Subject: Suction cups for our pick-and-place grippers

Hello,

We build handling robots and need two bellows vacuum suction cups, which we also sell as spares. One lifts oily steel pressings at 5 to 60 °C. The other lifts dry plastic parts straight from the mould, at up to 150 °C. We expect to use 50,000 of each a year and aim to pay under 4 euros a cup, with tooling spread over the first year.

The pressings weigh up to 1.4 kg and the plastic parts up to 0.9 kg. We want a safety factor of four on level, airtight faces at 60 kPa below atmosphere. The supply can reach 70 kPa, and the cups must survive that and spring back. The smallest flat area to grip is 60 mm across on the pressings and 50 mm on the plastic parts.

Faces can slope by up to 10 degrees. The robot can press down by up to 7 mm before the air is drawn. Once it has gripped, the cup should lift the part by at least 10 mm on its own, to clear the nest.

Each cup hangs under a flat holder face, 30 mm across, with an M6 thread in its centre. A hollow M6 screw with a 3 mm air passage holds it. The screw's head is 6 mm high and flat underneath. We turn these screws ourselves, so tell us the head diameter and clamping length you need. The head must never touch the part. Holders stand 70 mm apart, and there is 40 mm at most from holder face to part.

If a part snags, the cup must let go of the part before it comes off its screw. Operators change cups by hand, so keep that simple.

Regards,
Gripper purchasing

**Design reasoning**

**What the lift asks of each cup**

The load cases are a level lift at 60 kPa, a 10 degree face, a supply fault at 70 kPa, and a snagged part.

- Pressings: 1.4 kg × 9.81 × 4 = 55 N. At 0.06 N/mm² that needs 916 mm², a circle 34.1 mm across.
- Plastic parts: 0.9 kg × 9.81 × 4 = 35 N, or 589 mm², a circle 27.4 mm across.

**Decisions**

1. **One and a half folds.** The cup has a flared lip, a waist, one fold and a conical shoulder up to the neck. A second full fold would give more lift. From waist to ledge a fold takes 8.5 mm, even before the wall returns to another waist. On the 33 mm cup that makes 41.5 mm, over the 40 mm allowed, and the stack would sway more. The free heights are 33 and 30.5 mm.

2. **Two compounds.** Nitrile stands oil and works from -10 to 70 °C, but not at 150 °C. Silicone works up to 180 °C, but wears faster and is the poorer choice in oil. A fluoro-rubber could serve both stations, but its compound costs far more, and the price aim counts against it. So the oily station gets black nitrile and the hot one translucent silicone, both at 55 Shore A.

3. **Size the throat, not the lip.** The lip's whole area would flatter the rating, because the effective area depends on how far the lip lies down. I count only the opening inside the waist.
   - Nitrile: the waist is 38 mm outside. Less a 1.4 mm wall each side, that is 35.2 mm. The rounding inside brings the throat to 35.0 mm: π × 17.5² × 0.06 = 58 N. A 37 mm waist would hold 54 N, a factor of only 3.96.
   - Silicone: the waist is 30.5 mm and the throat 27.5 mm: π × 13.75² × 0.06 = 36 N.
   - The lips are 50 and 43.5 mm across, inside the 60 and 50 mm flats.

4. **A lip that tilts at the waist.** The lip tapers from 1.5 mm at its root to 0.7 mm at its edge, so that it lies down on the work; a thinner edge doesn't fill in nitrile. A flat 0.3 mm wide touches first. The groove at the waist has a 0.8 mm root radius and acts as the hinge. It is laid out for 12 degrees each way. On a 10 degree face the far side of the lip must come down by about 25 × tan 10° = 4.4 mm, or 3.8 mm on the smaller cup. It hardly does so by itself, so the robot presses further: 5.5 and 5 mm, counted at the axis, cover 12 degrees.

5. **A soft wall below the rim, a stiff one above.** The return cone is 1.4 mm thick and rolls up under vacuum. The shoulder starts at 2.2 mm. Bending stiffness goes with the cube of the wall, so even there it is (2.2/1.4)³ = 3.9 times as stiff, and it carries the side loads. The fold shuts first, after 8.5 - 0.7 = 7.8 mm. Then the shoulder dishes, for about 13 mm in all, give or take 2 mm with the compound. That counts from the free cup. The robot first presses it on by 3 mm on a level face, which leaves about 10 mm of lift, and less on a slope.

6. **A shoulder that thickens toward the neck.** At 70 kPa the air pushes down on the ring between neck and rim with π × (24.5² - 12.75²) × 0.07 = 96 N on the nitrile cup, and 66 N on the silicone one. That load tries to turn the shoulder inside out. The inner cone therefore leaves about 5.8 mm at the nitrile neck. The silicone shoulder is shorter and less loaded, and gets 3.5 mm.

7. **A rim band as a hoop.** Vacuum also squeezes the fold inward. A band 4 mm high keeps it round, so the cup shortens instead of crushing sideways. The rubber there is 3.6 mm thick radially on the nitrile cup and 3.2 mm on the silicone one. The rims are 54 and 47 mm across. The inside of the fold has a 1.2 mm radius and the corner under the band 0.5 mm, because rubber would crack there from a sharp corner.

8. **The neck is gasket and mount in one.** A bonded metal fitting would hold more firmly, but adds a part and a bonding step to a wearing item. Instead, a 5.5 mm web of rubber is squeezed to 4.7 mm between screw head and holder, by 15%, and seals without a separate ring. The neck is 25.5 mm across, so it lies wholly on the 30 mm holder face. Both bores are 6 mm.

9. **One wide screw head for the snagged part.** The web must not pull over the head. The whole lip at 70 kPa, pressed flat to 52 and 45.5 mm, could pull up to 149 and 114 N. A 13.5 mm head on a 7 mm bore would give the nitrile cup a seat of 98 mm², which should hold only about 110 N. An 11.5 mm head would give the silicone cup 70 mm² and about 90 N. So both cups take a 15.5 mm head on a 6 mm bore. Counting the bore's lead-in, the seat is π/4 × (15.5² - 6.6²) = 155 mm², which should hold about 170 and 200 N in proportion. The pockets are 0.5 mm wider than the head and leave 4.75 mm of rubber around them.

10. **Head and neck stay off the work.** Below the holder face, squeezed web and head take 4.7 + 6 = 10.7 mm. The neck's underside lies 13 mm below that face on the nitrile cup and 13.5 mm on the silicone one, so the heads are sunk by 2.3 and 2.8 mm. At the longest stroke expected at 60 kPa, 15 mm, the necks still stand 5 and 2 mm above a level part, which keeps the air's way open.

**Forces and air, with no drive in the cup**

The robot and the atmosphere bend the walls, and the walls spring back. Shutting the fold takes an estimated 12 N (nitrile) and 9 N (silicone), well below the holds of 58 and 36 N. Air leaves through throat, fold, pocket and the screw's 3 mm passage, which is the narrowest point. Hose, valve and ejector stay on the robot. There are no cables.

**Pressing a hollow shape in one piece**

- Both cups are compression moulded from a weighed blank. Injection would cure faster, but needs a dearer mould and wastes rubber in runners that can't be remelted. At 50,000 a year a steel mould pays for itself.
- Nitrile cures at 170 °C. Silicone cures at 175 °C and is then post-cured for 4 hours at 200 °C.
- A top plate forms the outside above the rim's lower edge. A ring in two halves forms the waist and the back of the lip, since the groove is an undercut. One core forms the inside.
- The main partings lie at the rim's lower edge and the lip's outer corner, so no line crosses the sealing face.
- The cup is blown off the core. The nitrile throat stretches from 35.0 to 46.8 mm, by 34%; the silicone one by 48%. The rounded fold and throat help it over.
- The flash is torn off.
- At about 5 minutes a cure, 50,000 cups take some 4,200 mould hours. That means running in shifts, or a second mould.

**Fitting and changing a cup**

1. Check the lip for nicks and the bore for flash.
2. Push the hollow screw in from the lip side until its head sits in the pocket.
3. Screw it into the holder until the web is 4.7 mm thick, without twisting the rubber. A plain shank 4.7 mm long between head and thread should set this.
4. Try the cup on glass for leaks and spring-back.

To change a cup, undo the one screw.

**Check against the brief**

The three changes called for below, a thinner return cone, a deeper fold and a wider silicone waist, aren't in the model that follows. All of them alter the mould, so all hold up its release.

| Target | Verdict |
|---|---|
| 1.4 kg, factor 4 | Met: 4.2 on the throat alone. The lip seals further out and should add hold; to be tested |
| 0.9 kg, factor 4 | Met at nominal size, barely: 4.03 on the throat alone. A throat 0.2 mm smaller would give 3.97. The waist must grow by 1 mm, for a factor of 4.3. That makes the return cone steeper, so the fold has to be reshaped until the rim still lands on the lip as it shuts |
| Flats of 60 and 50 mm | Met: lips of 50 and 43.5 mm, some 2 mm wider when pressed flat |
| 10 degree faces, 7 mm press | Missed: laid out for 12 degrees with 5.5 and 5 mm at the axis, but counted from the lip's first touch, even 10 degrees takes about 9 and 8 mm, over the 7 mm allowed. The return cone must get thinner, until the lip's far side comes down by 8.8 - 7 = 1.8 mm by itself (silicone: 0.7 mm); the wall has to be worked out, sealing and wear to be tested |
| Lift of 10 mm | Missed at worst: after the robot's press, 8 to 12 mm expected on a level face and 5.5 to 10 mm on a slope. The rim band and all above it must rise by 10 - 5.5 = 4.5 mm, to deepen the fold; at 37.5 and 35 mm the cups still fit, but may sway more. That gives just 10 mm at worst, and only if the taller return cone still shuts and the rim tilts with the lip: on a 10 degree face a level rim would land on the lip's high side up to 25 × sin 10° = 4.3 mm sooner. On the nitrile cup that cone would be 10.5 mm long instead of 7.1 mm, across the same 5.5 mm, so its shape has to be worked out along with its wall; to be tested |
| 70 kPa and spring-back | To be tested |
| 40 mm from holder to part | Met: 33 and 30.5 mm, or 37.5 and 35 mm with the deeper fold |
| Holders 70 mm apart | Met when free: 54 mm rim. The fold widens under vacuum; I estimate 62 mm as the least spacing, to be tested |
| Screw head clear of part | Met: sunk by 2.3 mm or more |
| Oil and temperature | Met by choice of compound |
| Lip lets go before the web | Not shown yet: seats should hold about 170 and 200 N; the whole lip at 70 kPa could pull up to 149 and 114 N. But the seats' figures are estimates that leave out heat, which weakens rubber. To be tested at 60 and 150 °C; if a web gives way first, the head must get wider |
| Change by hand | Met: one screw, reached through the open lip. Its head needs a drive for a key |
| Under 4 euros | Not costed. One-piece cups, common compounds and compression moulding serve it, but 5 minutes of mould time a cup count against it. Before release, moulders must quote for both cups, also with several cavities a mould, and with tooling spread over the first year |

Trade-offs I accept: the silicone cup wears sooner. One screw fits both cups, so no smaller head can end up in a larger pocket, where it would hold less. But either cup then fits either station, and only colour and size tell them apart. That stays open: a silicone cup would hold a pressing with a factor of only 2.6, and nitrile doesn't stand 150 °C. The holders must be marked in their cup's colour, which the buyer has still to be asked for. The ratings are for level faces; on a dry vertical face with a friction of 0.5, only half the hold remains, and on an oily one, at about 0.1, a tenth.

design.py (build123d, millimetres) builds the pieces and their assembly, and ends with product, the parts list, where each made piece names the folder of its shop programs. Its other words: bodies: what moves as one, the first standing still; stops: copies that meet at the end of a range; order: each copy with the way it comes from, and how far; show: about six seconds of the product at work; stands: false if it is held, hung or bolted down; mounted: what a wall, door or bench holds; part_of: the larger machine; limbs: a latch, tab or flap that bends as part of its piece; carries: the load of its use; yearly: how many are made in a year; spec: the ratings, loads, sizes and flows of such a product; tools: tool points with their payload.

FILE: design.py
"""Bellows vacuum suction cups with 1.5 folds: a black one of nitrile and a smaller one of translucent silicone.

Each is one moulding, sold bare. Hollow screw, holder, hose, valve and ejector belong to the handling robot.
"""

import math
from types import SimpleNamespace

from build123d import *


# Both cups. Heights count from the lip's edge, which stands on z = 0.
NECK_D = 25.5
NECK_CHAMFER = 1
RIM_LOW = 8.5  # underside of the rim band, the hoop that keeps the fold round
RIM_HIGH = 12.5  # ledge on top of the rim band
WAIST_Z = 4
WAIST_R = 0.8  # root of the groove between return cone and lip
CORNER_R = 0.5  # hollow corners under the rim band and in the pocket, where rubber would crack
LIP_EDGE = 0.7  # thickness at the lip's edge; a thinner one doesn't fill in nitrile
LIP_LAND = 0.3  # flat under the edge, which touches the work first
LIP_ROOT = 1.5  # thickness at the lip's root
RETURN_WALL = 1.4  # the soft wall, which rolls up under vacuum
SHOULDER_LOW = 2.2  # the stiff wall, which carries side loads, at the rim band
FOLD_R = 1.2  # inside the fold
ROOF_R = 2  # between roof and shoulder
# Snagged work must pull the lip off the work before it pulls the web over the screw's head: a wide head, a narrow bore
HEAD_D = 15.5  # flat underneath; one screw fits both cups
BORE_D = 6  # passes the M6 hollow screw
HEAD_PLAY = 0.5  # across the pocket, which sinks the head of the holder's M6 hollow screw, up to 6 high
WEB = 5.5  # seals when that head and the holder squeeze it to 4.7, by 15%
POCKET_LEAD_IN = 0.5  # for the head
BORE_LEAD_IN = 0.3  # for the screw's tip; small, since it comes off the head's seat

# Each cup. foot_d: where the shoulder meets the rim band.
# shoulder_high: the shoulder thickens toward the neck, so that the working vacuum can't turn it inside out
# roof_z: underside of the neck, which stays clear of the work and so keeps the bore open
# slant_stroke: by which the robot presses the cup on to a slanted face, counted at the axis. The far side of the lip
# hardly comes down by itself, so this is more than the lip's radius x tan TILT (5.3 and 4.6).
NITRILE = SimpleNamespace(lip_d=50, waist_d=38, rim_d=54, foot_d=49, neck_z=24.5, height=33,
                          shoulder_high=5.8, roof_z=20, slant_stroke=5.5)
SILICONE = SimpleNamespace(lip_d=43.5, waist_d=30.5, rim_d=47, foot_d=43, neck_z=19.5, height=30.5,
                           shoulder_high=3.5, roof_z=17, slant_stroke=5)

CUP_PITCH = 60  # between the two axes, left to right
SET_BACK = 4  # of the silicone cup
NITRILE_AT = (CUP_PITCH / 2, 0, 0)
SILICONE_AT = (-CUP_PITCH / 2, SET_BACK, 0)
CUPS = {"nitrile": ("Nitrile cup-1", NITRILE, NITRILE_AT), "silicone": ("Silicone cup-1", SILICONE, SILICONE_AT)}

# In use, at 50 to 60 Shore A.
VACUUM = 0.06  # N/mm2 under the atmosphere; 0.07 at most
SAFETY = 4  # on a level workpiece
TILT = 12  # of the lip, each way, about any level line through the waist
FOLD_STROKE = RIM_LOW - LIP_EDGE  # until the rim band lands on the lip
STROKE = 13  # of the neck at that vacuum, give or take 2 with the compound: the shoulder dishes onto the shut fold
TOUCH_STROKE = 3  # by which the robot presses the cup on to a level face before the air is drawn
SCREW_PASSAGE = 3  # through the hollow screw; the air's way in the cup is nowhere narrower

# Nothing is driven: the robot and the atmosphere bend the cup's own walls, which also spring back.
ROLL_Z = 7  # where the return cone rolls over
ROLL_BAND = 0.5  # height of the band there, on which the fold above and the lip below both hang
MM_A_DEGREE = 10
STROKE_ARC_R = math.degrees(MM_A_DEGREE)


def tangent(point, centre, radius, side):
    """Where a line from point touches the circle about centre: on its upper (1) or lower (-1) side."""
    way = Vector(point) - centre
    turn = math.degrees(math.acos(radius / way.length))
    return centre + way.normalized().rotate(Axis.Z, side * turn) * radius


def crossing(a, way_a, b, way_b):
    """Where the line through a meets the line through b."""
    return a + way_a * ((b - a).cross(way_b).Z / way_a.cross(way_b).Z)


def corners(sketch, *points):
    """The sketch's vertices at these points."""
    return [sketch.vertices().sort_by_distance(point)[0] for point in points]


def groove(cup):
    """Centre of the waist's rounded root, and where the back of the lip and the return cone leave that root."""
    centre = Vector(cup.waist_d / 2 + WAIST_R, WAIST_Z)
    lip_root = tangent((cup.lip_d / 2, LIP_EDGE), centre, WAIST_R, -1)
    cone_root = tangent((cup.foot_d / 2, RIM_LOW), centre, WAIST_R, 1)
    return centre, lip_root, cone_root


def outside_section(cup):
    """Half section of the outside: lip, waist, return cone, rim band, ledge, shoulder and neck."""
    _, lip_root, cone_root = groove(cup)
    lip, rim, foot, neck = cup.lip_d / 2, cup.rim_d / 2, cup.foot_d / 2, NECK_D / 2
    with BuildSketch() as section:
        with BuildLine():
            Polyline((0, cup.height), (0, 0), (lip, 0), (lip, LIP_EDGE), lip_root)
            RadiusArc(lip_root, cone_root, WAIST_R)
            Polyline(cone_root, (foot, RIM_LOW), (rim, RIM_LOW), (rim, RIM_HIGH), (foot, RIM_HIGH),
                     (neck, cup.neck_z), (neck, cup.height), (0, cup.height))
        make_face()
        chamfer(corners(section, (neck, cup.height)), NECK_CHAMFER)
        fillet(corners(section, (foot, RIM_LOW)), CORNER_R)
    return Plane.XZ * section.face()


def room_section(cup):
    """Half section of the air's way: sealing face, throat, fold, roof, head pocket and bore"""
    centre, _, cone_root = groove(cup)
    land = Vector(cup.lip_d / 2 - LIP_LAND, 0)
    up_lip = tangent(land, centre, WAIST_R + LIP_ROOT, -1) - land
    up_cone = (Vector(cup.foot_d / 2, RIM_LOW) - cone_root).normalized()
    in_cone = cone_root + up_cone.rotate(Axis.Z, 90) * RETURN_WALL
    foot, neck = Vector(cup.foot_d / 2, RIM_HIGH), Vector(NECK_D / 2, cup.neck_z)
    inward = (neck - foot).normalized().rotate(Axis.Z, 90)
    in_shoulder = foot + inward * SHOULDER_LOW
    up_shoulder = neck + inward * cup.shoulder_high - in_shoulder
    roof_z, seat_z = cup.roof_z, cup.height - WEB
    throat = crossing(land, up_lip, in_cone, up_cone)
    fold = crossing(in_cone, up_cone, in_shoulder, up_shoulder)
    roof = crossing(in_shoulder, up_shoulder, Vector(0, roof_z), Vector(1, 0))
    pocket, bore = (HEAD_D + HEAD_PLAY) / 2, BORE_D / 2
    with BuildSketch() as section:
        with BuildLine():
            Polyline((0, 0), land, throat, fold, roof, (pocket, roof_z), (pocket, seat_z), (bore, seat_z),
                     (bore, cup.height), (0, cup.height), close=True)
        make_face()
        fillet(corners(section, throat), WAIST_R + RETURN_WALL)
        fillet(corners(section, fold), FOLD_R)
        fillet(corners(section, roof), ROOF_R)
        fillet(corners(section, (pocket, seat_z)), CORNER_R)
        chamfer(corners(section, (pocket, roof_z)), POCKET_LEAD_IN)
        chamfer(corners(section, (bore, seat_z)), BORE_LEAD_IN)
    return Plane.XZ * section.face()


def bellows_cup(cup):
    outside, room = outside_section(cup), room_section(cup)
    with BuildPart() as part:
        revolve(outside, Axis.Z)
        revolve(room, Axis.Z, mode=Mode.SUBTRACT)
    return part.part


def make_nitrile_cup():
    return bellows_cup(NITRILE)


def make_silicone_cup():
    return bellows_cup(SILICONE)


def holding_force(cup):
    """The least hold on a level, airtight face, in newtons: the vacuum on the throat alone."""
    return VACUUM * math.pi * (cup.waist_d / 2 - RETURN_WALL) ** 2


def arc(stroke):
    """A limb's value for a stroke in mm."""
    return round(stroke / MM_A_DEGREE, 2)


def limbs(name, copy, cup, at):
    """What bends in one cup. Both strokes count from the free cup, against the work.

    fold: the rim band and the shoulder's foot sink until the rim lands on the lip, and no further.
    shoulder: the neck comes down with them, and then goes on alone as the shoulder dishes.
    lip: it tilts about the waist.
    """
    x, y, _ = at
    r = cup.rim_d / 2 + 1
    dish_z = cup.roof_z - POCKET_LEAD_IN
    return [
        {"name": f"{name} shoulder", "of": copy, "box": [[-r, -r, dish_z], [r, r, cup.height + 1]],
         "at": [x, y + STROKE_ARC_R, dish_z], "axis": [1, 0, 0], "range": [0, arc(STROKE)],
         "after": {f"{name} fold": arc(FOLD_STROKE)}},
        {"name": f"{name} fold", "of": copy, "box": [[-r, -r, ROLL_Z], [r, r, dish_z]],
         "at": [x, y + STROKE_ARC_R, ROLL_Z], "axis": [1, 0, 0], "range": [0, arc(FOLD_STROKE)]},
        {"name": f"{name} lip", "of": copy, "box": [[-r, -r, -1], [r, r, ROLL_Z - ROLL_BAND]],
         "at": [x, y, WAIST_Z], "axis": [0, 1, 0], "range": [-TILT, TILT]},
    ]


def pressed(name, cup, stroke, tilt):
    """One cup shortened by stroke (mm), its lip tilted by tilt. The rim follows until it lands on the lip's high side."""
    lip_rise = cup.lip_d / 2 * math.sin(math.radians(abs(tilt)))
    return {f"{name} shoulder": arc(stroke), f"{name} fold": arc(min(stroke, FOLD_STROKE - lip_rise)), f"{name} lip": tilt}


def both(stroke=0, tilt=0):
    """Both cups shortened by stroke on a level face, or each by its own slant_stroke on a slanted one."""
    return {limb: value for name, (_, cup, _) in CUPS.items()
            for limb, value in pressed(name, cup, cup.slant_stroke if tilt else stroke, tilt).items()}


if __name__ == "__main__":
    assembly = Compound(children=[
        Location(NITRILE_AT) * make_nitrile_cup(),  # Nitrile cup-1
        Location(SILICONE_AT) * make_silicone_cup(),  # Silicone cup-1
    ])

product = {
    "name": "Bellows vacuum suction cups, 1.5 folds",
    "yearly": 50000,
    "part_of": "vacuum gripper of a handling robot",
    "pieces": {
        "Nitrile cup": {"folder": "nitrile_cup", "material": "rubber NBR", "finish": "#2b2d38 rubber"},
        "Silicone cup": {"folder": "silicone_cup", "material": "silicone", "finish": "#e6e5f2 translucent silicone"},
    },
    "bodies": {"cups": ["Nitrile cup-1", "Silicone cup-1"]},
    # In use each hangs by its neck on a holder of the gripper; unmounted, it stands on its lip
    "stands": False,
    "mounted": ["Nitrile cup-1", "Silicone cup-1"],
    "limbs": [limb for name, cup in CUPS.items() for limb in limbs(name, *cup)],
    "stops": [{"joint": f"{name} fold", "at": arc(FOLD_STROKE), "between": [f"{name} fold", f"{name} lip"]} for name in CUPS],
    "tools": [{"on": copy, "at": at, "payload_kg": math.floor(10 * holding_force(cup) / SAFETY / 9.81) / 10} for copy, cup, at in CUPS.values()],
    "carries": [{"on": [copy], "newtons": math.floor(holding_force(cup) / SAFETY)} for copy, cup, _ in CUPS.values()],
    # Nothing is assembled: the cups are only set side by side
    "order": [{"put": ["Nitrile cup-1"]}, {"put": ["Silicone cup-1"], "from": [0, 0, 1], "travel": 40}],
    "show": [
        {"move": both(tilt=TILT), "seconds": 1},  # pressed on to a slanted face until the lip closes all round
        {"move": both(tilt=-TILT), "seconds": 1.2},  # and on to one that slants the other way
        {"move": both(TOUCH_STROKE), "seconds": 0.6},  # sealed on a level one
        {"move": both(FOLD_STROKE), "seconds": 0.6},  # the air is drawn out: the fold shuts and the rim lands
        {"move": both(STROKE), "seconds": 0.5},  # at full vacuum the shoulder dishes
        {"move": both(STROKE), "seconds": 1.1},  # the work is carried
        {"move": both(FOLD_STROKE), "seconds": 0.4},  # vented, the shoulder springs back
        {"move": both(), "seconds": 0.6},  # and then the fold
    ],
    "spec": {
        "grams": 33,
        "loads": [{"on": copy, "newtons": math.floor(holding_force(cup)), "way": [0, 0, -1]} for copy, cup, _ in CUPS.values()],
        # The only supply is the robot's vacuum, drawn from under the lip through the bore.
        "flows": [{"of": "air", "bar": -10 * VACUUM, "in": [x, y, 1], "out": [x, y, cup.height - 1], "bore": SCREW_PASSAGE}
                  for _, cup, (x, y, _) in CUPS.values()],
    },
}
